We want a toy microscope for children from about 8, sold through toy and museum shops. The cheap ones show a grey blur and come back. A child should put a slide on it, get a picture in a minute, and go from about 40× to 100× to 400× (within 15%) with no loose parts, the specimen staying in view and nearly sharp. It must take standard slides, 76 × 26 × 1 mm, and the prepared toy ones, 75 × 21 × 1.5 mm. Coins and beetles up to 12 mm high should work too, so it needs light from below and from above. Let the child tint and dim the light from below. A friend should be able to look from any side without anyone moving the microscope.

Children are rough. Someone will twist the focus control against its end with 0.45 N·m, as in the ASTM F963 torque test. Someone will lean on the eyepiece or the middle of the stage with 50 N, or on the stage's edge with 30 N. None of that may break it. The stage mustn't sink under a 50 g specimen, and the whole thing must stand on a 10° slope. It runs on AA cells (at most 14.5 × 50.5 mm). The toy rules want a battery compartment that opens only with a tool, and its fastener has to stay attached.

Plan for 100,000 a year. It ships assembled in a carton with 165 × 115 × 235 mm inside, the last figure being height, and should weigh under 400 g with cells. Parts and assembly have to stay under €8, so be hard on anything that doesn't help the picture or survive a child. How it's made, and by whom, is up to you.

# The design

**What the brief turns into**

Heights count from the table. Three loads govern: a 0.45 N·m twist at the focus stops, 50 N on the stage or eyepiece, and 30 N on the stage's edge. Objects 12 mm high set the focus travel. The carton's 235 mm sets the light path.

**Decisions**

1. **Fold the light path.** From the objective's shoulder, at 100 mm, the light travels 143 mm to the eyepiece's top. A straight tube would therefore stand 243 mm high and miss the carton. Two 10 × 10 mm mirrors send the beam into a tube leaning 45°, and the height falls to 211 mm. Two reflections also leave the picture unmirrored.

2. **Three objectives on a leaning turret.** Interchangeable lenses would get lost. On an upright turret axis, the idle 40× nose would hang at 78 mm, less than 2 mm above the plane of focus, in the way of fingers and lumpy objects. Leaning the axis 17° keeps the working objective upright and lifts the idle nose to about 85 mm. All three focus 23.8 mm under their shoulders, so the specimen stays nearly sharp.

3. **Single acrylic lenses.** The €8 decides this. Corrected glass pairs would remove colour fringes but cost more in five places. Each objective has one moulded lens; the eyepiece has two identical ones of 33.3 mm focus, 22.2 mm apart. Together they have a focus of 33.3²/(66.6 − 22.2) = 25 mm, or 250/25 = 10×.

4. **Clicks without play.** A 5 N spring seats three 120° vees of the turret on fixed teeth, which set turn, tilt and centre together. Turning it takes about 5 N × tan 38° × 23 mm = 0.09 N·m, with 8° allowed for friction on the greased teeth. The same spring serves the filter wheel.

5. **Move the stage, not the head.** If the head moved, a child leaning on the eyepiece would load the rack and drive the lens at the slide. With a fixed head that load goes into the arm, and a press on the stage moves it away from the lens. The stage top travels from 62.0 to 75.8 mm. Focus lies at 76.2 mm, so an object may be 14.2 mm high. The upper stop leaves 0.7 mm between a 1.5 mm slide and the 40× nose.

6. **A wide rack instead of a clutch.** The pinion has 11 teeth of module 0.7, so its pitch radius is 3.85 mm and the twist puts 0.45/0.00385 = 117 N on the teeth. Across 12 mm, I estimate 35 to 53 MPa at the acetal pinion's roots, which yield at 65. A 6 mm rack would double that and fail. A clutch would add parts and another setting.

7. **Rigid lands, sprung from behind.** The carriage bears in front at the top and behind at the foot, the sides that a load on the stage presses. Two leaf springs of about 2 N a crest only remove play.

8. **Drag holds the height.** A wave washer, squeezed 0.4 mm at 40 N/mm, pinches the right arm half between knob and pinion with 16 N. At a friction of 0.25 and mean radii of 3.3 and 2.6 mm, that gives 0.024 N·m. The stage and 50 g need about 0.004.

9. **One stage for slides and beetles.** The 82.5 mm disc carries a 76 mm slide. Two spring clips press with about 1 N each and swing aside for thick objects. Below, a wheel offers one open window, one 1.2 mm stop and four colours. The upper lamp sits in the arm, leaning 57° from upright.

10. **An arm in two halves.** Parted on the middle plane, they close round the guides, wires, turret support and head. The head's flange turns under a lip of the drum, without end stops or wires, and two felts hold its setting.

11. **Two cells and resistors.** Two AA cells give 3 V. The switch selects one white LED, each behind a 22 Ω chip resistor on the lamp board. An LED of 2.8 V takes (3.2 − 2.8)/22 = 18 mA from new cells. A step-up circuit would keep the light steady, but isn't in the model or priced yet.

12. **A door screw that stays.** Its thread is driven once through a nylon washer, which then rides on the narrow waist. It closes into a brass insert.

**How each family is made**

- *Shells, stage, turret, knobs and barrels:* injection-moulded ABS. At 100,000 a year the tools pay. Main walls are 2 mm, with draft and cored bosses.
- *Arm, guide and dome halves:* moulded with the parting on their seams; ribs and grooves run along the pull.
- *Lenses:* acrylic in polished inserts, each with a flat at the gate so the scar clears the seat.
- *Pinion:* moulded acetal, drafted against the rack so that the flanks meet across their width.
- *Focus shaft and clip posts:* cold-headed steel, then plated.
- *Clips and leaf springs:* stamped stainless spring steel. Battery contacts are plated mild steel.
- *Detent and cell springs:* coiled wire.
- *Filters and felts:* die-cut.
- *Lamp board:* etched FR4.

**Bought in**

LEDs, resistors, switch, mirrors, cells, feet, wave washers, E-clips, turret washer, door screw with washer and insert, and 19 thread-forming screws of 2.3 mm in two lengths.

**Putting it together**

1. Load lenses and aperture rings into the barrels; bond the barrels in the turret; add support, spring, washer and screw.
2. Bond the mirrors to their carrier; close the dome halves round carrier and eye tube; add the felts.
3. Bond the filters in their wheel and hook the leaf springs in the carriage. Fit clips, wheel and carriage to the stage; screw on the pan.
4. Press the pinion on the shaft.
5. Lay guide, shaft and stage into the left arm half; screw down the second guide half. Add upper LED, turret and head; close the right half.
6. Add wave washer and knobs, using a feeler gauge to set the gap, then the lamp hood.
7. Screw on the base with its lamp.
8. Fit contacts, solder resistors, switch and the six wires to the board, and screw board and bottom plate down.
9. Fit cells, door and feet; drop in the eyepiece, screw on its collar and test on a slide.

**Check against the brief**

- *Picture in a minute:* to be tested with children.
- *Magnification:* met by calculation, about 42×, 102× and 400×, at most 7% off where 15% is allowed. No parts are loose, as the turret holds all three objectives.
- *Specimen stays in view and nearly sharp:* to be tested. Moulding tolerances may move stage hole and lamp about 0.5 mm off the axis; the 7 mm hole still covers the 3 mm field at 40×. At 400× the field is 12/40 = 0.3 mm, so a tolerance sum must show the objectives' axes within 0.15 mm.
- *Slides, and objects of 12 mm:* met, up to 14.2 mm high. A 1 mm slide comes into focus 0.6 mm below the upper stop, which is all the room for tolerances.
- *Light from below, tinted and dimmed:* tint met, dimming missed at 40×, where the 1.2 mm stop leaves the edge of the picture dark. Even without the stop, that edge looks 3.4 mm off the axis at a lamp of 2.5 mm radius. The wheel needs a grey film instead of the stop, and the lamp a diffuser.
- *Light from above:* met at 40× and 100×, missed at 400×, where the nose shades its own field. Lighting through the 40× lens would take a half-mirror and another lamp; will the buyer accept 100× as the limit for coins and beetles?
- *Second viewer:* met, the head turns without end.
- *Twist of 0.45 N·m:* to be tested; I estimate up to 53 of 65 MPa at the pinion's roots and 34 of 42 at the rack's, about 81% of yield in both.
- *Leaning loads:* strength to be tested, steadiness met at the stage by calculation and missed at the eyepiece. Two of the six feet stand under the front of the base. With only the four at the sides, a 30 N press on the stage's front edge would fall over 20 mm in front of them and rock the microscope. The front pair's soles reach 37 mm forward of the optical axis, so the press tips with 30 × (41.3 − 37) = 129 N·mm. The weight of 3.1 N, which I estimate acts 25 mm behind that axis, resists with 3.1 × (37 + 25) = 192 N·mm. With the eye tube turned to the front, its end reaches 19 mm beyond the front feet, and turned to a side about 14 mm beyond the side feet, so leaning on it tips the microscope. Before release the feet must stand outside the tube's end all round, which takes a longer, wider base and a steeper tube. The model below still has the smaller base and the tube leaning 45°.
- *50 g on the stage:* met by calculation with a guessed friction; to be tested.
- *10° slope:* sideways met, as feet 37 mm out would hold a centre of mass 37/tan 10° = 210 mm up. Fore and aft to be tested.
- *Cells and compartment:* met for size, as 14.5 × 50.5 mm cells have 14.7 mm across and 56.6 mm along, spring included. Only a screwdriver opens the door; the washer's hold on the screw is to be pull-tested.
- *Carton:* met, 150 × 103 × 211 mm in 165 × 115 × 235 mm, with the eye tube over the arm; to be checked again with the larger base and steeper tube.
- *Mass:* estimated at 320 g, to which the larger base adds; to be weighed.
- *€8:* not costed; parts and assembly must be priced before release. Single acrylic lenses, resistors, no clutch and shared springs serve it.

Three points stay open. The light fades as the cells run down, and rechargeable cells won't do. At 1.4 V a cell nothing is left for the resistor, with most of the charge unused, so a step-up circuit is needed. One millimetre at the knob's rim moves the stage 0.24 mm, which is touchy at 400× and needs a slower drive if children can't hold the focus. If the turret is turned with the stage in the last 0.6 mm before the upper stop, the 40× nose meets a clip turned 10° inward, so the clips' tips must sit lower.

design.py (build123d, millimetres) builds the pieces and their assembly, and ends with product, the parts list, where each made piece names the folder of its shop programs. Its other words: bodies: what moves as one, the first standing still; joins: how the copies of a body hold; joints: a tree, each at 0 in the pose drawn; holds_by: the pair that keeps a setting, or hand, or load; flexible: thin and springy; stops: copies that meet at the end of a range; couples: gears, screws, belts and cables; followers: pushed along until they touch; springs: their two ends; cables: drawn only; order: each copy with the way it comes from, and how far; show: about six seconds of the product at work; comes_out: pulls right out; prop: only held or worked on; carries: the load of its use; yearly: how many are made in a year; spec: the ratings, loads, sizes and flows of such a product; turn: leaves its place by turning; lead: screwed in along its way. Part 1 of 2:

FILE: design.py
"""Children's compound microscope: three objectives, two LED lamps and a swivelling head."""
from functools import cache
from itertools import accumulate
from math import acos, comb, cos, dist, hypot, pi, radians, sin, sqrt, tan

from build123d import *


# The optical axis is Z, the seams lie in x = 0, and the arm stands at +y.
CUT = Mode.SUBTRACT
WALL, THIN = 2, 1.4  # shells and ribs
DRAFT, DISH = 0.6, 5  # least draft, and the cone of ring faces that part sideways
FIT, PLAY = 0.2, 0.3  # seats and steel shafts; mouldings that turn on each other
SNUG, TIGHT = 0.04, 0.08  # play of the seats that centre the objectives; interference of their rings
GATE_FLAT = 0.6  # room between a round piece's gate and its seat
SCREW_D, SCREW_L, LONG_SCREW_L = 2.3, 8, 10  # thread-forming
PILOT_D, CLEAR_D, BOSS_D, WELL_D, SOCKET = 1.8, 2.6, 5, 4.7, 1
WAVE_BORE, WAVE_D, WAVE_T, WAVE_GAP, WAVE_FREE = 4.3, 9, 0.2, 0.6, 1  # wave washers, pressed to about 16 N
LED_D, LED_FLANGE_D, LED_FLANGE_T = 5, 5.8, 1  # T-1 3/4 lamp
LED_LEADS, LED_PITCH = 4, 2.5

# Base: half of its plan, and the control rows (z, front, back, half width) of the Bezier curves that it rises along
FLOOR_Z, RIM_Z, DECK_Z = 3, 6.5, 34.5
BASE_FRONT, BASE_BACK, BASE_X = -41.5, 105, 51
BASE_PLAN = [(0, BASE_FRONT), (17, -38), (31, -30.5), (42, -19.5), (48, -8.5), (BASE_X, 10), (50, 30), (47, 67),
             (45.5, 87), (43, 96), (35, 101), (18, 104), (0, BASE_BACK)]
BASE_ROWS = [(RIM_Z, BASE_FRONT, BASE_BACK, BASE_X), (25.5, -29, 104.5, 50.5), (31.5, -9.5, 104.5, 45),
             (35.5, -0.5, 104, 36), (35.5, 18.5, 64, 14.5)]
DECK_Y, DECK_RADII, DECK_SLOPE, DECK_BLEND = 12.5, (21.5, 26.5), 40, 2.5
BEZEL_D, BEZEL_H, BEZEL_MOUTH, BEZEL_FLUTES = 20.5, 6.5, 13, 16
BEZEL_SPIGOT = 9
FOOT_D = 8
FEET = [(side * x, y) for x, y in ((40, -13.5), (37, 88), (12, -34.5)) for side in (1, -1)]  # the last pair, under the stage's front edge
PLATE_SCREWS = [(side * x, y) for x, y in ((31, 2), (36, 74)) for side in (1, -1)]
PLATE_SCREW_Z, ARM_Z = 20, 28  # where the plate's wells and the arm meet the base
LUG_X, LUG_YS, LUG_TOP, SOCKET_FLOOR = 13.5, (72, 89), 35.5, 3  # lugs in the arm's foot, and what they stand on
BASE_SCREWS = [(side * LUG_X, y) for y in LUG_YS for side in (1, -1)]
WIRE_Y, WIRE_HOLE = 90, 6  # way of the upper lamp's wires
FENCE_Y, FENCE_ZS = 86, (65, 80)  # a rib keeps them off the pinion

# Battery well for two IEC R6 (AA) cells of 14.5 x 50.5 at most, with its door and contacts
CELL_D, CELL_L, CELL_PITCH, CELL_Y = 14.3, 50.3, 14.7, 38
CELL_YS, CELL_Z = (CELL_Y - CELL_PITCH / 2, CELL_Y + CELL_PITCH / 2), FLOOR_Z + WALL + CELL_PITCH / 2
WELL_X, SCOOP_X, SCOOP = 29, 16, (14, 6, 11)  # a fingertip lifts each cell at its plus end
DOOR_W, DOOR_L, TONGUE_W, NAIL_W = 64, 48, 12, 10
DOOR_SCREW_Y, DOOR_HOLE, DOOR_SEAT = CELL_Y - 20, 2.8, 1.2
DOOR_THREAD, DOOR_SCREW_L, WAIST_D, WAIST_L = 2.5, 8, 1.8, 4.8  # captive, as IEC 62115 asks
KEEPER_BORE, KEEPER_D, KEEPER_T = 2, 4.5, 0.5  # the thread is driven through this washer once; then it rides on the waist
INSERT_Z, INSERT_L, INSERT_KNURL, INSERT_HOLE = 9, 4, 4, 3.5  # heat-set from inside, down to a shoulder
CONTACT_T, CONTACT_W, CONTACT_FOOT, PIP_D, PIP_H = 0.4, 11, -5.5, 4, 0.6
GROOVE, LIP, LAP = 0.6, 1, 1.3  # the lips stand 0.6 proud of the pip, so a reversed cell makes no contact
TAG_W, TAG_L, TAG_HOLE = 3, 4.5, 1.2
TAG_Z = CELL_PITCH / 2 + THIN + 1.5 * CONTACT_T
TAG = [(PIP_D, CONTACT_T / 2), (TAG_Z, CONTACT_T / 2), (TAG_Z, -TAG_L)]  # middle of the strip
PLUS_X = WELL_X - CONTACT_T - PIP_H
CELL_SPRING_D, CELL_SPRING_WIRE, CELL_SPRING_L = 5.5, 0.5, PLUS_X - CELL_L + WELL_X - CONTACT_T

# Lamp board with the switch at its rear edge
BOARD_W, BOARD_L, BOARD_T = 36, 22, 1.6
BOARD_Y, BOARD_Z, BOARD_HOLES = 89, 11.5, [(-14, 6), (14, 6)]
RESISTOR, RESISTORS = (3.2, 1.6, 0.55), [(-6, 0), (6, 0)]  # 1206 chips, one for each lamp
WIRE_PADS = {"lower": (-11, -7.5), "upper": (0, -7.5), "cells": (11, -7.5)}
WIRE_PITCH, PAD_HOLE = 3.6, 0.9
SWITCH_BODY, SLIDER = (13, 4.5, 4.5), (3, 10, 3)
SWITCH_Y, SWITCH_THROW, SWITCH_LEGS, LEG_HOLE = 8.5, 2, 12.2, 1.5
SLIDER_Z = BOARD_Z + BOARD_T + SWITCH_BODY[2] / 2
NOTCH_W, NOTCH_H = SLIDER[0] + 2 * SWITCH_THROW + 1, SLIDER[2] + 1

# Arm: its inner and outer edge (y, z), and the leaning drum
ARM_INNER = [(58, 24), (57.7, 49), (57, 71), (54.5, 90), (50, 105), (42, 117.5), (29.5, 126), (11, 131)]
ARM_OUTER = [(97.5, 24), (97, 50), (95, 75), (90.5, 98), (81.5, 119), (66, 136), (45, 147.5), (18, 155.5)]
ARM_X, ARM_ROUND, ARM_BEVEL = 17.5, 4.5, (2.2, 4.5)
ARM_SCREWS, ARM_SCREW_X = [(32.5, 138), (69, 106), (83, 59)], -7  # the third, under the knob
GATE_Y = ARM_OUTER[0][0] - WALL / 2  # both halves are gated under the back wall
GATE_POCKET, GATE_SINK = (6, WALL + 2 * FIT), 0.8  # room for their scars in the floor of the base's socket
DRUM_TOP_D, DRUM_FOOT_D, DRUM_L, DRUM_TILT = 61.5, 58, 43, 17
DRUM_PEGS = [(-34.5, 133), (-30.5, 147)]

# Upper lamp; lengths count from the middle of the stage
LAMP_LEAN, HOOD_FACE = 57, 48
HOOD_D, HOOD_MOUTH, HOOD_L = 15.5, 10, 4.5
LAMP_LENS_D, LAMP_LENS_R, LAMP_LENS_SAG, LAMP_LED = 12.5, 10, 1.1, 59.3

# Focus
GUIDE_X, GUIDE_FRONT = 14.4, 47
GUIDE_EAVES, GUIDE_TOP, GUIDE_HIP, GUIDE_SEAM = 81, 91, 5, 0.8
WINDOW_X, WINDOW_TOP = 10, 75
GUIDE_BACK, GUIDE_SCREWS, GUIDE_SEAT = 69, [(64, 38), (64, 81)], 9.6  # they clamp both halves to the left arm
RAIL_YS, RAIL_ANGLE, RAIL_STEP = (53.6, 58.8), 30, 60  # greased; above the step the front rails form a vee
RUNNER_ZS, LAND_H, HOOK_H = (45, 77.5), 3.5, 2.6
BEAM_Y, BEAM_KNEE, BEAM_DIP, WEB, RIB, RIB_PITCH = 10, 34.5, 28, 3.5, 1.6, 8
GIB_T, GIB_R, GIB_W, GIB_X = 0.25, 1.5, 2.4, 11.05  # leaves press the runner on the sides that the stage's weight loads
GIB = [(-14.5, -0.45), (-11, -2.65), (-4, 0), (4, 0), (11, 2.65), (14.5, 0.45)]  # middle of the strip
STROKE = (-10.5, 3.3)  # ends 0.7 before the slide meets the longest objective
KNOB_X, KNOB_Y, KNOB_Z = 18, 79, 71.5
KNOB_D, KNOB_END_D, KNOB_L, KNOB_WAIST = 32.5, 29, 23.5, 2.5
KNOB_DISH_R, KNOB_RIBS = 90, 10
MODULE, TEETH, SHIFT, PRESSURE = 0.7, 11, 0.4, 20
PINION_W, RACK_W, BACKLASH = 13, 12, 0.08  # wide, for a child's twist at the stops
PINION_DEDENDUM, RACK_ROOT_R = 1.3 * MODULE, 0.3  # room for a full round root; fillet at the rack's roots
SHAFT_D, SHAFT_L, CHAMFER, KNURL_L, KNURL_GRIP = 4, 76, 0.3, 6, 0.05
COLLET_D, BEARING_X, BEARING_D = 5, 11, 6.6  # the pinion is pressed on the knurled collet
COLLET_ENDS = (PINION_W / 2, BEARING_X - PLAY)
RACK_Y = KNOB_Y - MODULE * (TEETH / 2 + SHIFT)
RACK_GAPS = [KNOB_Z + k * pi * MODULE for k in range(-3, 8)]
LIFT_A_DEGREE = pi * MODULE * TEETH / 360

# Stage, filter wheel and clips; heights count from the stage's top
STAGE_Z, STAGE_D, STAGE_H, STAGE_ROUND = 72.5, 82.5, 7.5, 3  # the etched grain of its top is left smooth
STAGE_T, STAGE_HOLE, STAGE_SCREW_X, STAGE_SCREW_Y = 2.8, 7, 13.5, BEAM_Y + 1.5 * RIB_PITCH + RIB / 2
STAGE_SCREWS = [(side * STAGE_SCREW_X, STAGE_SCREW_Y) for side in (-1, 1)]
PAN_D, PAN_FLOOR_D, PAN_TOP, PAN_FLOOR = 77, 65, -5, -16
EAR_Z = PAN_FLOOR + WALL + FIT  # underside of the carriage
FINGER_GAP, PAN_GAP_Y = 54, -24.5
WHEEL_D, WHEEL_H, WHEEL_RIBS = 48.5, 5.5, 40
WHEEL_Y, WHEEL_Z = -17, -11.5
WHEEL_TRACK, WHEEL_TRACK_Z = 11, -1
WINDOWS = (6.5, 1.2, 6.5, 6.5, 6.5, 6.5)  # open, stopped down and four colours
COLOURS, FILTER_D, FILTER_T = ("Red", "Yellow", "Green", "Blue"), 8.5, 0.25
SLIDE = (75, 21, 1.5)  # the posts also leave room for an ISO 8037 slide of 76 x 26
POST_X, POST_Y, POST_D, POST_H = 22, 24, 10, 5.3
POST_PIN, POST_GROOVE, CIRCLIP_D, CIRCLIP_T = 4, 3.2, 7, 0.6  # DIN 6799
RIVET_D, RIVET_H = 6, 0.5
CLIP_T, CLIP_R, CLIP_W, CLIP_TIP_W = 0.3, 2, 11.5, 5.5
CLIP = [(-CLIP_W / 2, CLIP_T / 2), (8, CLIP_T / 2), (19, -3.2), (29, -3.7), (32.5, -1.5)]  # middle of the strip
CLIP_POSES, CLIP_SWING = {1: -10, -1: 3}, (-147, 186)  # degrees outward: as set on each side, and up to the guide

# Turret; heights count from the drum's foot
TURRET_D, TURRET_RIBS = 58, 54
TURRET_TOP, TURRET_RIM, TURRET_NOSE = -0.4, -6, -13
SUPPORT_D, SUPPORT_Z, LIGHT_HOLE = 53.6, 1.6, 8
STUD_D, HUB_Z, WASHER_T, TRACK_R = 5, -4.5, 0.8, 23
LEDGE_R, KEY_D = 25.2, 2.8

# Detents of turret and filter wheel: a spring on the hub seats greased vees on fixed teeth, which leaves no play
VEE, VEE_ANGLE, CLICK, TRACK_GAP = 0.75, 120, 0.5, 0.4
DETENT_SPRING_D, DETENT_SPRING_WIRE, DETENT_SPRING_L = 7, 0.6, 4.8

OBJECTIVES = {40: (22, 21, 6, 0.8), 10: (17.5, 12.5, 8.5, 1.8), 4: (14.5, -0.6, 12, 3)}
SEAT_DROP, NOSE_D, NOSE_END_D = 56, 15.6, 11.6
GRIP_D, GRIP_H, GRIP_FLUTES = 19, 5, 18
SPIGOT_D, SPIGOT_L, SEAT_L, RING_H, RING_STOP = 17, 1.4, 4, 2, 0.8
RING_WALL, SLEEVE_D = 1.2, 13.8  # the sleeve nests in the barrel's cone, whose mouth keeps it square
PARFOCAL = 23.8  # all three focus this far under their shoulders
LENS_RIM, LENS_SAG, ACRYLIC_INDEX = 1.2, 0.4, 1.49

# Head; heights count from the drum's top
HEAD_Z, HEAD_POSE, DOME_D, DOME_H = 156, 8, 61, 20
NECK_R, FLANGE_R, LIP_Z, FLANGE_Z = 24, 26.5, -2.35, -3.5
FELT_T, FELT_ARC = 1.5, 35  # the lip squeezes it by 0.2
FOLD, MIRROR = 15, (10, 10, 1.1)  # the beam is turned forward, then up the tube
CARRIER_PLATE = [(-20, 8, 2), (-7, 14, 2), (-3.5, 10, 2), (0, -9), (7, -20, 2), (3, -24.5, 2), (-17, -24.5, 2),
                 (-20, -13)]
CARRIER_X, DOWELS, DOWEL_D, DOWEL_L = 7, [(-17, 6), (-7, 10)], 2, 2.5

# Eye tube and eyepiece; lengths count from where their axis crosses the optical axis
TUBE_DROP, TUBE_LEAN, TUBE_D = 3, 45, 26.6
TUBE_FOOT, TUBE_TOP, TUBE_BORE = 8, 55, 23.2
THREAD_D, THREAD_ROOT, LEAD, THREAD_Z, THREAD_TURNS = 29.8, 28.4, 2, 49.5, 2  # the collar screws on
THREAD_CREST, THREAD_FLANK = 0.65, 20
NUT_ARCS, NUT_ARC = 3, 50  # the collar's thread is in arcs, cored through windows in its roof
COLLAR_D, COLLAR_FOOT, COLLAR_TOP, COLLAR_RIBS = 33, 46, 58, 12
EYEPIECE_D, EYEPIECE_TOP, EYEPIECE_RIBS = 26.2, 69, 24
STACK_FOOT, STACK_TOP, STACK_BORE = 38.4, 66.2, 20.4  # 10x Ramsden: two lenses of 33 mm focus, 22 apart
EYE_LENS_D, EYE_LENS_R, EYE_LENS_SAG = 16.5, 16.3, 1.6
FIELD_STOP, STOP_D, STOP_SEAT = 32, 12, 2.5

# Places
FLIP = Rot(X=180)
BOARD_AT = Pos(0, BOARD_Y, BOARD_Z)
SWITCH_AT = Pos(0, BOARD_Y + SWITCH_Y, SLIDER_Z)
CONTACTS = [Plane((WELL_X, y, CELL_Z), x_dir=(0, -1, 0), z_dir=(-1, 0, 0)).location for y in CELL_YS]
BRIDGE_AT = Pos(-WELL_X, CELL_Y, CELL_Z) * Plane.YZ.location
CELLS = [Pos(side * (PLUS_X - CELL_L), y, CELL_Z) * Rot(Y=90 * side) for y, side in zip(CELL_YS, (1, -1))]
DOOR_SCREW_AT = Pos(0, DOOR_SCREW_Y, FLOOR_Z + WALL - DOOR_SEAT) * FLIP
RUNNER_AT = Pos(0, sum(RAIL_YS) / 2, sum(RUNNER_ZS) / 2)
SHAFT_AT = Pos(0, KNOB_Y, KNOB_Z) * Plane.YZ.location * FLIP
STAGE_AT = Pos(0, 0, STAGE_Z)
WHEEL_AT = STAGE_AT * Pos(0, WHEEL_Y, WHEEL_Z)
WINDOW_PLACES = PolarLocations(-WHEEL_Y, len(WINDOWS), 90).local_locations
POSTS = [STAGE_AT * Pos(side * POST_X, POST_Y) * Rot(Z=180 + side * pose) for side, pose in CLIP_POSES.items()]
LAMP_AT = STAGE_AT * Rot(X=-LAMP_LEAN)
LEDS = [Pos(0, 0, DECK_Z - WALL), LAMP_AT * Pos(0, 0, LAMP_LED) * FLIP]
DRUM_AT = Pos(0, 0, HEAD_Z) * Rot(X=-DRUM_TILT) * Pos(0, 0, -DRUM_L)
TURRET_SPRING_AT = DRUM_AT * Pos(0, 0, HUB_Z - DETENT_SPRING_L)
WHEEL_SPRING_AT = STAGE_AT * Pos(0, WHEEL_Y, -STAGE_T) * FLIP
SEATS = [Pos(0, 0, DRUM_L) * turn * Rot(X=DRUM_TILT) * Pos(0, 0, -SEAT_DROP) for turn in PolarLocations(0, len(OBJECTIVES))]
BARRELS = {power: DRUM_AT * seat for power, seat in zip(OBJECTIVES, SEATS)}
LENSES = {power: place * Pos(0, 0, -OBJECTIVES[power][1]) for power, place in BARRELS.items()}
HEAD_AT = Pos(0, 0, HEAD_Z) * Rot(Z=HEAD_POSE)
MIRRORS = [Pos(0, 0, -TUBE_DROP - FOLD) * Rot(X=135), Pos(0, -FOLD, -TUBE_DROP - FOLD) * Rot(X=TUBE_LEAN / 2 - 90)]
TUBE_AT = Pos(0, 0, -TUBE_DROP) * Rot(X=-TUBE_LEAN)
EYE_AT = HEAD_AT * TUBE_AT


# Features that the pieces share
def slope(length, angle=DRAFT):
    return abs(length) * tan(radians(angle))


def span(u0, u1, v0, v1):
    return [(u0, v0), (u1, v0), (u1, v1), (u0, v1)]


def both_sides(corners):
    return corners + [(-x, *rest) for x, *rest in reversed(corners) if x]


def both_ends(corners):
    return corners + [(-u, -v) for u, v in corners]


def outline(corners, plane=Plane.XY):
    """A closed sketch through the corners; a third number rounds its corner."""
    with BuildSketch(plane) as sketch:
        Polygon(*[corner[:2] for corner in corners], align=None)
        for u, v, radius in (corner for corner in corners if len(corner) > 2):
            fillet(sketch.vertices().sort_by_distance((u, v, 0))[0], radius)
    return sketch.sketch


def pad(plane, corners, height, draft=DRAFT, both=False, mode=Mode.ADD):
    extrude(outline(corners, plane), height, dir=plane.z_dir, taper=draft, both=both, mode=mode)


def turned(*corners, mode=Mode.ADD):
    """Revolves corners (r, z) about Z."""
    add(revolve(outline(corners, Plane.XZ), Axis.Z, mode=Mode.PRIVATE), mode=mode)


def pin(d, start, end, draft=0, mode=Mode.ADD):
    """A round along Z, d across at its start."""
    turned((0, start), (d / 2, start), (d / 2 - slope(end - start, draft), end), (0, end), mode=mode)


def ledge(inner, outer, z0, z1):
    """A ring rib on the wall of a half shell, thinner toward its inner edge."""
    thinner, thicker = slope(outer - inner, DISH), slope(1.2, DISH)
    turned((inner, z0 + thinner, 0.4), (outer + 1.2, z0 - thicker), (outer + 1.2, z1 + thicker), (inner, z1 - thinner))


def flutes(count, width, depth, start, end, mode=Mode.ADD):
    """Ribs or grooves round a grip, from (r, z) to (r, z); they narrow on the way, for draft."""
    with BuildPart() as flute:
        for (r, z), w in ((start, width), (end, width - 2 * slope(end[1] - start[1], 1))):
            with BuildSketch(Plane.XY.offset(z)), Locations((r, 0)):
                RectangleRounded(2 * depth, w, 0.8 * depth)
        loft()
    with PolarLocations(0, count, 180 / count if mode == CUT else 0):
        add(flute.part, mode=mode)


def gate_flat(seat, z=0, draft=0):
    """A flat at +x, drafted upward from z, keeps the gate's scar clear of a seat of that diameter."""
    split(bisect_by=Plane((seat / 2 - GATE_FLAT, 0, z), z_dir=(1, 0, slope(1, draft))), keep=Keep.BOTTOM)


def screw_boss(face, root):
    pin(BOSS_D, face, root, -1)
    pin(PILOT_D, face, root, DRAFT, CUT)


def screw_well(face, mouth, socket=0):
    """A tube that sinks a screw's head from the mouth to a thin floor behind the face; its socket locates the boss."""
    out = 1 if mouth > face else -1
    pin(WELL_D + 2 * THIN, face - out * socket, mouth, -DRAFT)
    pin(WELL_D, face + out * THIN, mouth, -DRAFT, CUT)
    pin(CLEAR_D, face, mouth, mode=CUT)
    if socket:
        pin(BOSS_D + SNUG, face, face - out * socket, -10, CUT)


def vees(r, count, tip, root, mode=Mode.ADD):
    """Teeth or grooves of a detent, from tip to root; heights count from the face of its track."""
    with BuildPart() as vee:
        pad(Plane.YZ.offset(r), both_sides([(slope(VEE + z, VEE_ANGLE / 2), z) for z in (tip, root)]), 1.3, 0, both=True)
    with PolarLocations(0, count):
        add(vee.part, mode=mode)


def detent_track(r, count, height):
    turned((r - 1, -height), (r + 1, -height), (r + 0.85, 0), (r - 0.85, 0))
    vees(r, count, -VEE, TRACK_GAP, CUT)


def strip(plane, middle, thickness, radius, width):
    """Sheet that is bent along a middle line."""
    with BuildSketch(plane) as edge:
        with BuildLine():
            FilletPolyline(*middle, radius=radius + thickness / 2)
        trace(line_width=thickness)
    extrude(edge.sketch, width / 2, both=True)


def left(part):
    return part.mirror(Plane.YZ)


# Base
def base_level(z, front, back, half, inset):
    plan, stretch = both_sides(BASE_PLAN[::-1]), (back - front - 2 * inset) / (BASE_BACK - BASE_FRONT)
    points = [(x * (half - inset) / BASE_X, front + inset + (y - BASE_FRONT) * stretch, z) for x, y in plan]
    steps = list(accumulate(map(dist, plan, plan[1:] + plan[:1]), initial=0))
    return Face(Wire([Edge.make_spline(points, periodic=True, parameters=steps)]))


def base_rim(z, inset):
    return base_level(z, *BASE_ROWS[0][1:], inset)


def base_section(t, inset):
    """From the rim, t = 0, to the crown, t = 1."""
    z, *plan = (sum(comb(4, k) * t**k * (1 - t) ** (4 - k) * size for k, size in enumerate(sizes)) for sizes in zip(*BASE_ROWS))
    sink = ((z - RIM_Z) / (BASE_ROWS[-1][0] - RIM_Z)) ** 2
    return base_level(z - inset * sink, *plan, inset * (1 - sink / 2))

def base_body(inset):
    """The base with its lamp deck and the arm's socket, so far under its skin."""
    with BuildPart() as body:
        loft([base_section(k / 12, inset) for k in range(13)])
        for z in (DECK_Z + WALL, DECK_Z / 2):
            with BuildSketch(Plane.XY.offset(z)), Locations((0, DECK_Y)):
                Ellipse(*(r + (DECK_Z - z) * tan(radians(DECK_SLOPE)) - inset / cos(radians(DECK_SLOPE)) for r in DECK_RADII))
        loft()
        fillet(body.edges(Select.NEW), DECK_BLEND)
        split(bisect_by=Plane.XY.offset(DECK_Z - inset), keep=Keep.BOTTOM)
        fillet(body.faces().sort_by(Axis.Z)[-1].edges(), DECK_BLEND - inset)
        front, back, grow = ARM_INNER[0][0], ARM_OUTER[0][0], FIT + inset
        socket = [(GUIDE_X + grow, GUIDE_FRONT - grow), (GUIDE_X + grow, front - grow - WALL),
                  (ARM_X + grow, front + ARM_BEVEL[1] - grow), (ARM_X + grow, back + grow, ARM_ROUND + grow)]
        pad(Plane.XY.offset(ARM_Z - SOCKET_FLOOR * inset / WALL), both_sides(socket), DECK_Z - ARM_Z + WALL, -1, mode=CUT)
    return body.part


def switch_notch():
    with BuildPart() as notch:
        pad(Plane.XY, span(-NOTCH_W / 2, NOTCH_W / 2, BASE_BACK - 2 * WALL, BASE_BACK + 1), SLIDER_Z + NOTCH_H / 2)
    return notch.part

def make_base():
    with BuildPart() as bosses, Locations(*PLATE_SCREWS):
        screw_boss(PLATE_SCREW_Z, DECK_Z)
    with BuildPart() as base:
        add(base_body(0))
        add(base_body(WALL) - bosses.part, mode=CUT)
        pin(BEZEL_SPIGOT, ARM_Z, DECK_Z, mode=CUT)
        with Locations(*BASE_SCREWS):
            pin(CLEAR_D, ARM_Z - SOCKET_FLOOR, ARM_Z, mode=CUT)
        with Locations((0, WIRE_Y)):
            pin(WIRE_HOLE, ARM_Z - SOCKET_FLOOR, ARM_Z, mode=CUT)
        with BuildSketch(Plane.XY.offset(ARM_Z)), Locations((0, GATE_Y)):
            Rectangle(*GATE_POCKET)
        extrude(amount=-GATE_SINK, taper=1, mode=CUT)
        add(switch_notch(), mode=CUT)
    return base.part


def battery_well(grow):
    """The room for the door, the cells and a fingertip beside each, grown on all sides."""
    rooms = [(0, 0, DOOR_W / 2 + FIT, DOOR_L / 2 + FIT, 0), (0, 0, WELL_X, CELL_PITCH, CELL_PITCH),
             *((side * SCOOP_X, -side * CELL_PITCH, SCOOP[0] / 2, *SCOOP[1:]) for side in (1, -1))]
    with BuildPart() as well:
        for x, y, half_x, half_y, height in rooms:
            plan = span(-half_x - grow, half_x + grow, -half_y - grow, half_y + grow)
            corners = [(x + u, CELL_Y + y + v, 1 + grow) for u, v in plan]
            pad(Plane.XY.offset(FLOOR_Z + WALL + height + grow), corners, -WALL - height - grow, -DRAFT)
    return well.part


def make_bottom_plate():
    inside, tab = FLOOR_Z + WALL, NOTCH_W / 2 - FIT
    with BuildPart() as room:
        add(battery_well(0))
        for place, cells in (*((place, 1) for place in CONTACTS), (BRIDGE_AT, 2)):  # grooves for the contacts' edges
            half, roof = contact_half(cells), Plane(place * Plane.XZ.offset(-CELL_PITCH / 2).location)
            hook = [(half - LAP, GROOVE), (half + FIT, GROOVE), (half + FIT, -1), (half + 2.5, -1), (half + 2.5, GROOVE + LIP),
                    (half - LAP, GROOVE + LIP)]
            for side in (1, -1):
                pad(roof, [(side * u, v) for u, v in hook][::side], CELL_PITCH, mode=CUT)
            for x in poles(cells):
                pad(roof, span(x - TAG_W / 2 - FIT, x + TAG_W / 2 + FIT, 0, GROOVE), -THIN, 0)
        for y, side in zip(CELL_YS, (1, -1)):  # plus and minus signs
            for end, size in ((side, (6, 1.2)), (side, (1.2, 6)), (-side, (6, 1.2))):
                with Locations((end * SCOOP_X, y, inside + CELL_PITCH)):
                    Box(*size, 0.6)
    with BuildPart() as plate:
        loft([base_rim(FLOOR_Z, 0.5), base_rim(FLOOR_Z + 0.7, -0.2), base_rim(RIM_Z, -0.3)], ruled=True)
        loft([base_rim(inside, WALL + 0.4), base_rim(RIM_Z, WALL + 0.3)], mode=CUT)
        pad(Plane.XY.offset(RIM_Z), span(-tab, tab, BASE_BACK - WALL, BASE_BACK - FIT), SLIDER_Z - NOTCH_H / 2 - RIM_Z)
        add(battery_well(THIN))
        with Locations((0, DOOR_SCREW_Y)):
            pin(2 * INSERT_KNURL, inside, INSERT_Z + INSERT_L, DRAFT)
            pin(INSERT_HOLE, INSERT_Z, INSERT_Z + INSERT_L, mode=CUT)
            pin(DOOR_HOLE, inside, INSERT_Z, mode=CUT)
            pin(KEEPER_D + PLAY, inside, inside + KEEPER_T + FIT, mode=CUT)
        add(room.part, mode=CUT)
        with BuildSketch(Plane.XY.offset(inside - FIT)), Locations((0, CELL_Y + DOOR_L / 2 - 2)):
            Rectangle(TONGUE_W + 1, 10)
        extrude(amount=THIN + FIT, mode=CUT)
        with Locations(*PLATE_SCREWS):
            screw_well(PLATE_SCREW_Z, FLOOR_Z, SOCKET)
        with Locations(BOARD_AT), Locations(*BOARD_HOLES):
            screw_boss(0, inside - 0.6 - BOARD_Z)
    return plate.part


def make_battery_door():
    with BuildPart() as door:
        with BuildSketch():
            RectangleRounded(DOOR_W, DOOR_L, 1)
        extrude(amount=-WALL, taper=3)
        pad(Plane.XY, span(-TONGUE_W / 2, TONGUE_W / 2, DOOR_L / 2 - 2.5, DOOR_L / 2 + 2.2), THIN, 2)
        with Locations((0, DOOR_SCREW_Y - CELL_Y)):
            pin(DOOR_HOLE, -WALL, 0, mode=CUT)
            pin(2 * DOOR_HOLE, -WALL, -DOOR_SEAT, mode=CUT)
        with Locations((-SCOOP_X, -DOOR_L / 2, -WALL / 2)):  # notch for a fingernail
            Box(NAIL_W, 2 * WALL, WALL, mode=CUT)
    return door.part


def poles(cells):
    return [((cells - 1) / 2 - k) * CELL_PITCH for k in range(cells)]


def contact_half(cells):
    return CONTACT_W / 2 + poles(cells)[0]


def contact_outline(cells):
    return both_sides([(contact_half(cells), CONTACT_FOOT, 1), (contact_half(cells), CELL_PITCH / 2 - FIT, 1)])


def embossed(flat, cells):
    """Sheet with a pip for each cell: it meets a plus pole, or centres a spring."""
    middle, r = CONTACT_T / 2, PIP_D / 2
    with BuildSketch(Plane.XZ) as pip:
        with BuildLine():
            FilletPolyline((0, middle + PIP_H), (r / 2, middle + PIP_H), (r, middle), (r + 1, middle), radius=2.5 * CONTACT_T)
        trace(line_width=CONTACT_T)
    with BuildPart() as sheet:
        extrude(flat, CONTACT_T, dir=(0, 0, 1))
        with Locations(*[(x, 0) for x in poles(cells)]):
            pin(PIP_D + 2, 0, CONTACT_T, mode=CUT)
            add(revolve(pip.sketch, Axis.Z, mode=Mode.PRIVATE))
    return sheet.part


def make_cell_contact(cells=1):
    """Its solder tags are bent over the well's roof after fitting."""
    with BuildPart() as contact:
        add(embossed(outline(contact_outline(cells)), cells))
        for x in poles(cells):
            strip(Plane.YZ.offset(x), TAG, CONTACT_T, CONTACT_T, TAG_W)
            with Locations((x, TAG_Z, TAG_W / 2 - TAG_L)):
                Cylinder(TAG_HOLE / 2, 2 * CONTACT_T, rotation=(90, 0, 0), mode=CUT)
    return contact.part


def make_bridge_contact():
    return make_cell_contact(2)


def make_lamp_board():
    with BuildPart() as board:
        with BuildSketch():
            Rectangle(BOARD_W, BOARD_L)
            with Locations(*BOARD_HOLES):
                Circle(CLEAR_D / 2, mode=CUT)
            with Locations(*WIRE_PADS.values()), GridLocations(WIRE_PITCH, 0, 2, 1):
                Circle(PAD_HOLE / 2, mode=CUT)
            with Locations((0, SWITCH_Y)), GridLocations(SWITCH_THROW, 0, 3, 1):
                Circle(PAD_HOLE / 2, mode=CUT)
            with Locations((0, SWITCH_Y)), GridLocations(SWITCH_LEGS, 0, 2, 1):
                Circle(LEG_HOLE / 2, mode=CUT)
        extrude(amount=BOARD_T)
    return board.part


def make_lamp_bezel():
    r, spigot, flange = BEZEL_D / 2, (BEZEL_SPIGOT - FIT) / 2, (LED_FLANGE_D + FIT) / 2
    with BuildPart() as bezel:
        turned((0, -WALL), (spigot, -WALL), (spigot, 0), (spigot + 0.8, 0), (r - 3, BEZEL_H - 2.4), (r - 2, BEZEL_H - 2.4),
               (r - 1.7, 0), (r, 0), (r - 0.5, BEZEL_H - 1), (r - 1.4, BEZEL_H), (BEZEL_MOUTH / 2, BEZEL_H), (3.8, 1.4), (0, 1.4))
        pin(LED_D + FIT, -WALL, BEZEL_H, mode=CUT)
        pin(2 * flange, -WALL, LED_FLANGE_T - WALL, mode=CUT)
        flutes(BEZEL_FLUTES, 1.6, 0.45, (r - 0.5, BEZEL_H), (r + 0.1, 0.5), CUT)
    return bezel.part


# Arm
@cache
def arm_body(inset):
    """The right half of arm and drum, so far under their skin."""
    with BuildLine(Plane.YZ) as edges:
        Spline(*ARM_INNER)
        Spline(*ARM_OUTER)
    inner, outer = edges.line.edges().sort_by(SortBy.LENGTH)
    with BuildPart() as body:
        for along in (k / 14 for k in range(15)):
            across = outer @ along - inner @ along
            with BuildSketch(Plane(inner @ along, x_dir=(1, 0, 0), z_dir=Vector(1, 0, 0).cross(across))):
                lean = slope(ARM_X, 1)
                add(outline([(-3, 0), (ARM_X - ARM_BEVEL[0], lean, 2.5), (ARM_X, ARM_BEVEL[1], ARM_ROUND),
                             (ARM_X, across.length - lean, ARM_ROUND), (-3, across.length)]))
                if inset:
                    offset(amount=-inset, kind=Kind.INTERSECTION)
        loft()
        for place, d in ((DRUM_AT, DRUM_FOOT_D), (Pos(0, 0, HEAD_Z), DRUM_TOP_D)):
            with BuildSketch(place * Rot(Z=180)):
                Circle(d / 2 - inset)
        loft()
        split(bisect_by=Plane.YZ)
        split(bisect_by=Plane.XY.offset(ARM_Z))
    return body.part


@cache
def arm_half():
    """What both halves have, drawn for the right one."""
    inside, spigot, root = ARM_X - WALL, HOOD_FACE + 2 * LENS_RIM, LAMP_LED + 8
    with BuildPart() as socket, Locations(LAMP_AT):  # for the upper lamp
        pin(HOOD_D, HOOD_FACE + HOOD_L, root)
        pin(LAMP_LENS_D - FIT, spigot, LAMP_LED)
    with BuildPart() as pillars, Locations(Plane.YZ), Locations(*DRUM_PEGS):
        pin(DOWEL_D + WALL, 0, DRUM_FOOT_D / 3, -1)
    with BuildPart() as arm:
        add(arm_body(0))
        add(socket.part)
        add(arm_body(WALL) - pillars.part, mode=CUT)
        add(guide_body(-FIT), mode=CUT)
        with Locations(LAMP_AT):
            pin(HOOD_MOUTH, spigot, LAMP_LED - LED_FLANGE_T - 1.1, mode=CUT)
            pin(HOOD_D - 2 * WALL, spigot + 3.5, LAMP_LED - LED_FLANGE_T - 1.1, mode=CUT)
            pin(LED_D + FIT, spigot, LAMP_LED, mode=CUT)
            pin(LED_FLANGE_D + FIT, LAMP_LED - LED_FLANGE_T - FIT, LAMP_LED + FIT, mode=CUT)
            pin(LED_D - 0.5, spigot, root, mode=CUT)
            pin(HOOD_D - 2 * WALL, LAMP_LED + 1.1, root, mode=CUT)
        with Locations((0, 0, HEAD_Z)):  # lip over the dome's flange
            ledge(NECK_R + FIT, DRUM_TOP_D / 2 - 2.6, LIP_Z, 0)
            turned((0, -slope(DOME_D / 2, DISH)), (DOME_D, slope(DOME_D / 2, DISH)), (0, DOME_H), mode=CUT)
        with Locations(DRUM_AT):  # groove for the turret support, and the notch that keys it
            ledge(LEDGE_R, SUPPORT_D / 2, 0, SUPPORT_Z)
            ledge(LEDGE_R, SUPPORT_D / 2, SUPPORT_Z + WALL + FIT / 2, SUPPORT_Z + WALL + THIN + FIT / 2)
            rim = DRUM_FOOT_D / 2 + 0.5
            turned((0, -1), (rim, -1), (rim, 0), (0, slope(rim, DISH)), mode=CUT)
            with Locations((LEDGE_R - FIT, 0)):
                pin(KEY_D + FIT, SUPPORT_Z + 1, SUPPORT_Z + 2 * WALL, mode=CUT)
        split(bisect_by=Plane.YZ)
        for y in LUG_YS:
            pad(Plane.YZ.offset(inside + 1), span(y - BOSS_D / 2, y + BOSS_D / 2, ARM_Z - 1, LUG_TOP), -BOSS_D - 0.5)
            with Locations((LUG_X, y)):
                pin(PILOT_D, ARM_Z - 1, LUG_TOP, mode=CUT)
        split(bisect_by=Plane.XY.offset(ARM_Z))
        pad(Plane.YZ.offset(inside + 1), span(FENCE_Y, FENCE_Y + THIN, *FENCE_ZS), FIT - inside - 1)
        with Locations(Plane.YZ), Locations((KNOB_Y, KNOB_Z)):
            pin(BEARING_D, BEARING_X, inside + 1, -DRAFT)
            pin(SHAFT_D + FIT, ARM_X + 1, BEARING_X, -DRAFT, CUT)
    return arm.part


def make_right_arm():
    with BuildPart() as arm:
        add(arm_half())
        with Locations(Plane.YZ), Locations(*DRUM_PEGS):
            pin(DOWEL_D, 0, DOWEL_L + 0.5, mode=CUT)
        with Locations(Plane.YZ), Locations(*ARM_SCREWS):
            screw_well(ARM_SCREW_X, ARM_X, SOCKET)
        with Locations(Plane.YZ), Locations(*GUIDE_SCREWS):  # hollow cones plug the guide's wells
            pin(BOSS_D - FIT, GUIDE_X - WALL, ARM_X - THIN, -4)
            pin(CLEAR_D, GUIDE_X - WALL, ARM_X - WALL, DRAFT, CUT)
    return arm.part


def make_left_arm():
    with BuildPart() as arm:
        add(arm_half())
        with Locations(Plane.YZ), Locations(*DRUM_PEGS):
            r = (DOWEL_D - FIT) / 2
            turned((0, 0), (r, 0), (r, -DOWEL_L, 0.4), (0, -DOWEL_L))
        with Locations(Plane.YZ), Locations(*ARM_SCREWS):
            screw_boss(-ARM_SCREW_X, ARM_X - THIN)
        with Locations(Plane.YZ), Locations(*GUIDE_SCREWS):
            screw_boss(GUIDE_SEAT, ARM_X - THIN)
    return left(arm.part)


def make_lamp_hood():
    with BuildPart() as hood:
        turned((HOOD_MOUTH / 2, LENS_RIM), (HOOD_MOUTH / 2 + 0.3, 0), (HOOD_D / 2 - 0.2, 0, 0.8), (HOOD_D / 2, HOOD_L),
               (LAMP_LENS_D / 2 + slope(HOOD_L), HOOD_L), (LAMP_LENS_D / 2, LENS_RIM))
    return hood.part


def lens(seat, play, radius, sag):
    """Plano-convex, flat side down, with a rim for its seat."""
    with BuildPart() as glass:
        with BuildSketch(Plane.XZ):
            with BuildLine():
                r, edge = (seat - play) / 2, sqrt(sag * (2 * radius - sag))
                rim = Polyline((0, LENS_RIM + sag), (0, 0), (r, 0), (r, LENS_RIM), (edge, LENS_RIM))
                RadiusArc(rim @ 0, rim @ 1, radius)
            make_face()
        revolve()
        gate_flat(seat)
    return glass.part


def make_lamp_lens():
    return lens(LAMP_LENS_D, FIT, LAMP_LENS_R, LAMP_LENS_SAG)


# Focus
def guide_body(inset):
    with BuildPart() as body:
        front, back, foot, top = GUIDE_FRONT + inset, GUIDE_BACK + abs(inset), ARM_Z + inset, GUIDE_TOP - inset
        pad(Plane.YZ, [(front, foot), (back, foot), (back, top), (front + GUIDE_HIP - inset / 2, top), (front, GUIDE_EAVES)],
            GUIDE_X - inset)
        split(bisect_by=Plane((GUIDE_X - inset, 0, GUIDE_EAVES), z_dir=(GUIDE_EAVES - GUIDE_TOP, 0, -GUIDE_HIP)))
    return body.part


def guide_half():
    """What both halves have, drawn for the right one."""
    wall, (front, back) = Plane.YZ.offset(GUIDE_X - WALL), RAIL_YS
    low, high = (z + way for z, way in zip(RUNNER_ZS, STROKE))
    with BuildPart() as room:
        add(guide_body(WALL))
        pad(wall, span(back, back + WALL + FIT, ARM_Z, GUIDE_TOP), WALL + WEB / 2 + FIT - GUIDE_X, mode=CUT)
        pad(wall, span(GUIDE_FRONT, back + 1, DECK_Z - WALL, DECK_Z - 0.3), WALL - GUIDE_X, mode=CUT)
        rail = [(back + 1, high + THIN), (front - THIN, high + THIN), (front - THIN, DECK_Z - 1), (back + 1, DECK_Z - 1),
                (back + 1, low), (front, low), (front, high), (back + 1, high)]  # its ends stop the carriage
        pad(wall, rail, WALL + WINDOW_X - GUIDE_X, 0, mode=CUT)
        pad(Plane.XY.offset(RAIL_STEP), rail_vee(0), high - RAIL_STEP, 0, mode=CUT)
        for x, y, lead, top in ((WINDOW_X, front, -0.7, RAIL_STEP), (WEB / 2 + FIT, back, 0.7, high)):  # lead-ins for the gib
            pad(Plane.XY.offset(low), [(x, y + lead), (x + abs(lead), y), (x, y)], top - low, 0)
    with BuildPart() as guide:
        add(guide_body(0))
        add(room.part, mode=CUT)
        pad(Plane.YZ, span(GUIDE_FRONT - 1, GUIDE_FRONT + WALL + 1, DECK_Z, WINDOW_TOP), WINDOW_X, mode=CUT)
        pad(Plane.YZ, span(GUIDE_FRONT - 1, front + 1, WINDOW_TOP - 1, GUIDE_TOP + 1), GUIDE_SEAM / 2, 0, mode=CUT)
    return guide.part


def rail_vee(relief):
    """Section of the right front rail's slanted flank."""
    y = RAIL_YS[0]
    toe = (WINDOW_X - slope(relief, 90 - RAIL_ANGLE), y)
    return [toe, (toe[0], y - 1), (GUIDE_X, y - 1), (GUIDE_X, y + relief + slope(GUIDE_X - WINDOW_X, RAIL_ANGLE))]


def make_right_guide():
    with BuildPart() as guide:
        add(guide_half())
        with Locations(Plane.YZ), Locations(*GUIDE_SCREWS):
            screw_well(ARM_SCREW_X, GUIDE_X, SOCKET)
    return guide.part


def make_left_guide():
    with BuildPart() as guide:
        add(guide_half())
        with Locations(Plane.YZ), Locations(*GUIDE_SCREWS):  # a spigot for the right half, a socket for the arm's boss
            pin(WELL_D + 2 * THIN + 2 * FIT, GUIDE_SEAT - THIN, 0, -DRAFT, CUT)
            pin(BOSS_D + 2 * THIN, GUIDE_SEAT - THIN, GUIDE_X, -DRAFT)
            pin(BOSS_D, -ARM_SCREW_X, GUIDE_SEAT)
            pin(BOSS_D + SNUG, GUIDE_SEAT, GUIDE_X, -4, CUT)
            pin(CLEAR_D, 0, GUIDE_X, mode=CUT)
    return left(guide.part)


def runner():
    """It bears in front at the top and behind at the foot; hooks on the other sides hold the gibs' tips."""
    across, (low, high) = Plane(RUNNER_AT * Plane.YZ.location), RUNNER_ZS
    half, end, rail = GUIDE_X - WALL - FIT / 2, (high - low) / 2, (RAIL_YS[1] - RAIL_YS[0]) / 2
    land, hook, heel = rail + slope(GUIDE_X - WALL), rail - FIT / 2, GIB[3][0] - 1
    section = both_ends([(1, -heel), (1, end - HOOK_H), (hook, end - HOOK_H), (hook, end + 0.1), (-land, end + 0.1),
                         (-land, end - LAND_H), (PLAY - rail, end - LAND_H), (PLAY - rail, heel)])
    pocket = both_ends([(rail + 1, -heel), (rail + 1, end - HOOK_H), (rail - 1.1, end - HOOK_H), (rail - 1.1, end - THIN),
                        (-GIB_T / 2, end - THIN), (-GIB_T / 2, heel)])
    with BuildPart() as part:
        pad(across, section, half)
        pad(across.offset(half - GIB_W - FIT / 2), pocket, half, 0, mode=CUT)
        pad(Plane.XY.offset(high - LAND_H), rail_vee(0), 2 * LAND_H, 0, mode=CUT)
        pad(Plane.XY.offset(high - LAND_H), rail_vee(PLAY), -end, 0, mode=CUT)
        mirror(about=Plane.YZ)
    return part.part

def rack_gaps():
    """Their draft runs against the pinion's, so that the flanks meet across their whole width."""
    half, flank, root = pi * MODULE / 4 + BACKLASH / 2, tan(radians(PRESSURE)), -1.25 * MODULE
    corners = ((MODULE, -1), (root, -1, RACK_ROOT_R), (root, 1, RACK_ROOT_R), (MODULE, 1))
    comb = [(RACK_Y + y, middle + way * (half + y * flank), *radius) for middle in RACK_GAPS for y, way, *radius in corners]
    with BuildPart() as gaps:
        pad(Plane.YZ.offset(-RACK_W / 2), [*comb, (KNOB_Y, comb[-1][1]), (KNOB_Y, comb[0][1])], RACK_W)
    return gaps.part

def make_carriage():
    top, foot = STAGE_Z - STAGE_H, STAGE_Z + EAR_Z
    high, middle, spine = RUNNER_ZS[1], sum(RAIL_YS) / 2, RACK_Y - 2.9
    beam, ear, neck = WINDOW_X - 2 * FIT, STAGE_SCREW_X + 3.5, high - LAND_H - 1
    first, *_, last = RACK_GAPS
    under, over = (foot - slope(STAGE_SCREW_X), foot + WALL + slope(STAGE_SCREW_X)), (top - WALL, top + 0.05)
    dip = slope(middle - BEAM_KNEE, BEAM_DIP)
    with BuildPart() as carriage:
        add(runner())
        pad(Plane.YZ, span(RAIL_YS[0] - WALL, middle, high - WALL, high + 0.1), beam, both=True)
        web = [(BEAM_Y + 1, foot + 1), (BEAM_KNEE, foot + 1), (middle, foot + 1 - dip), (spine + 1, first + 0.5),
               (spine + 1, last - 0.5), (GUIDE_BACK, neck), (middle, neck), (GUIDE_FRONT, top - 1), (BEAM_Y + 1, top - 1)]
        pad(Plane.YZ, web, WEB / 2, 0, both=True)
        pad(Plane.YZ, span(spine, RACK_Y + 2 * MODULE, first, last), RACK_W / 2, both=True)
        add(rack_gaps(), mode=CUT)
        flange = [[(BEAM_Y, z), (BEAM_KNEE, z), (middle, z - dip)] for z in under]
        for corners in (flange[0] + flange[1][::-1], span(BEAM_Y, middle, *over)):
            pad(Plane.YZ, corners, beam, both=True)
        ribs = [BEAM_Y + k * RIB_PITCH for k in range(5)]
        for y in ribs:
            sunk = slope(max(y - BEAM_KNEE, 0), BEAM_DIP)
            pad(Plane.YZ, span(y, y + RIB, under[0] - sunk, over[1]), ear if y in ribs[1:3] else beam, both=True)
        pad(Plane.YZ, span(ribs[1], ribs[2] + RIB, *under), ear, both=True)
        with BuildSketch(Plane.XY.offset(foot - 1)), Locations((ear, STAGE_SCREW_Y), (-ear, STAGE_SCREW_Y)):
            SlotCenterToCenter(2 * (ear - STAGE_SCREW_X), CLEAR_D)
        extrude(amount=WALL + 2, mode=CUT)
    return carriage.part


def make_gib():
    with BuildPart() as leaf:
        strip(Plane.YZ, [(u, v + GIB_T / 2) for u, v in GIB], GIB_T, GIB_R, GIB_W)
    return leaf.part


def make_pinion():
    """Its hub bears on the right arm, against the wave washer outside."""
    pitch_r, angle = MODULE * TEETH / 2, radians(PRESSURE)
    base, root, tip = pitch_r * cos(angle), pitch_r + SHIFT * MODULE - PINION_DEDENDUM, pitch_r + (SHIFT + 1) * MODULE
    half = (pi / 2 + 2 * SHIFT * tan(angle)) / TEETH + tan(angle) - angle
    turns = [(r, half - tan(acos(base / r)) + acos(base / r)) for r in (base, (2 * base + tip) / 3, tip)]
    *involute, gap = [(r * cos(turn), r * sin(turn)) for r, turn in (*turns, (root, pi / TEETH))]
    with BuildSketch() as tooth:
        with BuildLine():
            Line((0, 0), gap)
            TangentArc(gap, involute[0], tangent=(gap[1], -gap[0]))  # a full round root
            ThreePointArc(*involute)
            Line(involute[-1], (involute[-1][0], 0))
            mirror(about=Plane.XZ)
        make_face()
    with BuildPart() as pinion:
        with BuildSketch(Plane.XY.offset(PINION_W / 2)), PolarLocations(0, TEETH, 180):
            add(tooth.sketch)
        extrude(amount=-PINION_W, taper=DRAFT)
        pin(2 * root - PLAY, -PINION_W / 2, -BEARING_X, DRAFT)
        pin(2 * tip + 2 * FIT, *COLLET_ENDS[::-1], 1)
        pin(COLLET_D - KNURL_GRIP, *COLLET_ENDS, mode=CUT)
        pin(SHAFT_D + FIT, -BEARING_X, PINION_W / 2, -DRAFT, CUT)
    return pinion.part


def make_focus_shaft():
    with BuildPart() as shaft:  # knurls raise its ends and its collet by about 0.15
        for d, start, end in ((SHAFT_D, -SHAFT_L / 2, SHAFT_L / 2), (COLLET_D, *COLLET_ENDS)):
            pin(d, start, end)
            chamfer(shaft.edges(Select.LAST).filter_by(GeomType.CIRCLE).group_by(SortBy.RADIUS)[-1], CHAMFER)
    return shaft.part


def make_focus_knob():
    """Pressed on until a feeler gauge under its rim stops it; that sets the wave washer."""
    r, end, floor = KNOB_D / 2, KNOB_END_D / 2, SHAFT_L / 2 - KNOB_X
    with BuildPart() as knob:
        turned((r - WALL - 0.3, 0), (r - 1.1, 0), (r, KNOB_WAIST), (end, KNOB_L - 1.2), (end - 1, KNOB_L), (0, KNOB_L),
               (0, KNOB_L - WALL - 1), (end - WALL, KNOB_L - WALL, 1))
        flutes(KNOB_RIBS, 4.4, 0.6, (r, KNOB_WAIST), (end, KNOB_L - 1.5))
        pin(KNOB_END_D - 2 * WALL, KNOB_L, KNOB_L - 0.4, 20, CUT)
        with Locations((0, 0, KNOB_L + KNOB_DISH_R - 0.8)):
            Sphere(KNOB_DISH_R, mode=CUT)
        pin(SHAFT_D + 2 * WALL, KNOB_L - WALL, ARM_X + WAVE_GAP - KNOB_X, DRAFT)
        pin(SHAFT_D - KNURL_GRIP, floor - KNURL_L, floor + 0.8, mode=CUT)
        pin(SHAFT_D, floor - KNURL_L, 0, -DRAFT, CUT)
    return knob.part


# Stage
def make_stage():
    r = STAGE_D / 2
    with BuildPart() as stage:
        turned((STAGE_HOLE / 2, 0), (r - 0.3, 0, STAGE_ROUND), (r, -STAGE_H), (r - WALL, -STAGE_H),
               (r - WALL - 0.2, -STAGE_T, STAGE_ROUND - WALL), (STAGE_HOLE / 2 + 0.1, -STAGE_T))
        pad(Plane.XY.offset(-STAGE_H), span(-FINGER_GAP / 2, FINGER_GAP / 2, -STAGE_D, 0), STAGE_H + PAN_TOP, 3, mode=CUT)
        for x in (-WINDOW_X + 0.5, WINDOW_X - 0.5 - RIB):  # ribs that bear on the carriage
            pad(Plane.XY.offset(-WALL), span(x, x + RIB, BEAM_Y, r - WALL), WALL - STAGE_H)
        with Locations(*STAGE_SCREWS):
            screw_boss(EAR_Z + WALL, -WALL)
        with Locations((0, WHEEL_Y)):
            screw_boss(WHEEL_Z - TRACK_GAP, -WALL)
        with Locations((POST_X, POST_Y), (-POST_X, POST_Y)):
            pin(POST_PIN + FIT, -STAGE_T, 0, mode=CUT)
    return stage.part


def pan_body():
    with BuildPart() as body:
        turned((0, PAN_FLOOR), (PAN_FLOOR_D / 2, PAN_FLOOR, 3), (PAN_D / 2, PAN_TOP - 1.5), (PAN_D / 2, PAN_TOP), (0, PAN_TOP))
    return body.part


def make_stage_pan():
    top, floor = PAN_D / 2, PAN_FLOOR + WALL
    with BuildPart() as pan:
        add(pan_body())
        turned((0, floor), (PAN_FLOOR_D / 2 - 1.2, floor, 1), (top - 1.5, PAN_TOP), (0, PAN_TOP), mode=CUT)
        pin(STAGE_HOLE + 1, PAN_FLOOR, floor, mode=CUT)
        ear, back = STAGE_SCREW_X + 4, BEAM_Y + 2 * RIB_PITCH + RIB + PLAY
        slot = both_sides([(ear, BEAM_Y), (ear, back), (WINDOW_X, back), (WINDOW_X, PAN_D)])
        pad(Plane.XY.offset(floor), slot, -PAN_FLOOR, -DRAFT, mode=CUT)
        pad(Plane.XY.offset(WHEEL_Z - 0.4), span(-top, top, -top, PAN_GAP_Y), -WHEEL_Z, -3, mode=CUT)
        with Locations((0, WHEEL_Y)):
            pin(WHEEL_D + 1, WHEEL_Z - 0.4, 0, -3, CUT)
            screw_well(WHEEL_Z - TRACK_GAP, PAN_FLOOR)
            with Locations(Pos(0, 0, WHEEL_Z + WHEEL_TRACK_Z) * FLIP):
                vees(WHEEL_TRACK, len(WINDOWS), -CLICK, WHEEL_Z + WHEEL_TRACK_Z - floor)
        with Locations(*STAGE_SCREWS):
            screw_well(EAR_Z, PAN_FLOOR)
    return pan.part


def make_filter_wheel():
    r, hub = WHEEL_D / 2 - 0.6, -STAGE_T - DETENT_SPRING_L - WHEEL_Z
    with BuildPart() as wheel:
        turned((0, 0), (r, 0), (r - 0.1, WHEEL_H), (r - 1.6, WHEEL_H), (r - 1.7, THIN), (4.3, THIN), (4.2, hub), (0, hub))
        pin(BOSS_D + PLAY, 0, WHEEL_H, -1, CUT)
        flutes(WHEEL_RIBS, 2, 0.6, (r, 0), (r - 0.1, WHEEL_H))
        with Locations(Pos(0, 0, WHEEL_TRACK_Z) * FLIP):
            detent_track(WHEEL_TRACK, len(WINDOWS), -WHEEL_TRACK_Z)
        for place, d in zip(WINDOW_PLACES, WINDOWS):
            with Locations(place):
                pin(d, 0, THIN, mode=CUT)
        with Locations(*WINDOW_PLACES[-len(COLOURS):]):
            pin(FILTER_D + FIT, THIN - FILTER_T, THIN, mode=CUT)
    return wheel.part


def make_filter():
    with BuildPart() as film:
        pin(FILTER_D, 0, FILTER_T)
    return film.part


def clip_outline():
    """The clip seen from above; it points along +y."""
    (tail, _), (knee, _), *_, (tip, _) = CLIP
    return both_sides([(CLIP_W / 2, tail, CLIP_W / 2 - 0.5), (CLIP_W / 2, knee), (CLIP_TIP_W / 2, tip - 0.1, 1.5)])


def make_stage_clip():
    with BuildPart() as clip:
        strip(Plane.YZ, CLIP, CLIP_T, CLIP_R, 2 * CLIP_W)
        pad(Plane.XY, clip_outline(), POST_H, 0, both=True, mode=Mode.INTERSECT)
        Hole((POST_PIN + FIT) / 2)
    return clip.part


def make_clip_post(riveted=True):
    r, shank, groove = POST_D / 2, POST_PIN / 2, -STAGE_T - WAVE_GAP
    top = POST_H + CLIP_T
    end = top + RIVET_H * (1 if riveted else (RIVET_D / POST_PIN) ** 2)
    head = [(shank, top), (RIVET_D / 2, top), (RIVET_D / 2, end, 0.3)] if riveted else [(shank, end)]
    with BuildPart() as post:
        turned((0, groove - 2), (shank, groove - 2, 0.2), (shank, 0), (r, 0, 0.2), (r, POST_H, 0.2), (shank, POST_H),
               *head, (0, end))
        turned(*span(POST_GROOVE / 2, r, groove - CIRCLIP_T - 0.05, groove), mode=CUT)
    return post.part


# Turret and objectives
def make_turret_support():
    """Its single hole masks the two idle objectives."""
    top, foot, crown = SUPPORT_Z + WALL, HUB_Z - DETENT_SPRING_L, SUPPORT_Z + 3 * WALL
    with BuildPart() as support:
        pin(SUPPORT_D, SUPPORT_Z, top, 1)
        gate_flat(SUPPORT_D, SUPPORT_Z, 1)
        pin(STUD_D, foot, SUPPORT_Z, -DRAFT)
        pin(STUD_D, crown, top, -DRAFT)
        with BuildSketch(Plane.XY.offset(top)), PolarLocations(0, 2, 45, 180):
            Rectangle(2 * TRACK_R, THIN)
        extrude(amount=crown - top, taper=DRAFT)
        pin(PILOT_D, foot, 0, DRAFT, CUT)
        pin(CLEAR_D, crown, 0, DRAFT, CUT)
        with Locations((0, slope(DRUM_L - SUPPORT_Z - WALL / 2, DRUM_TILT))):
            pin(LIGHT_HOLE, SUPPORT_Z, top, mode=CUT)
        with Locations((FIT - LEDGE_R, 0)):
            pin(KEY_D, top, top + THIN)
        with Locations((0, 0, SUPPORT_Z - TRACK_GAP)):
            vees(TRACK_R, len(SEATS), -CLICK, TRACK_GAP)
    return support.part
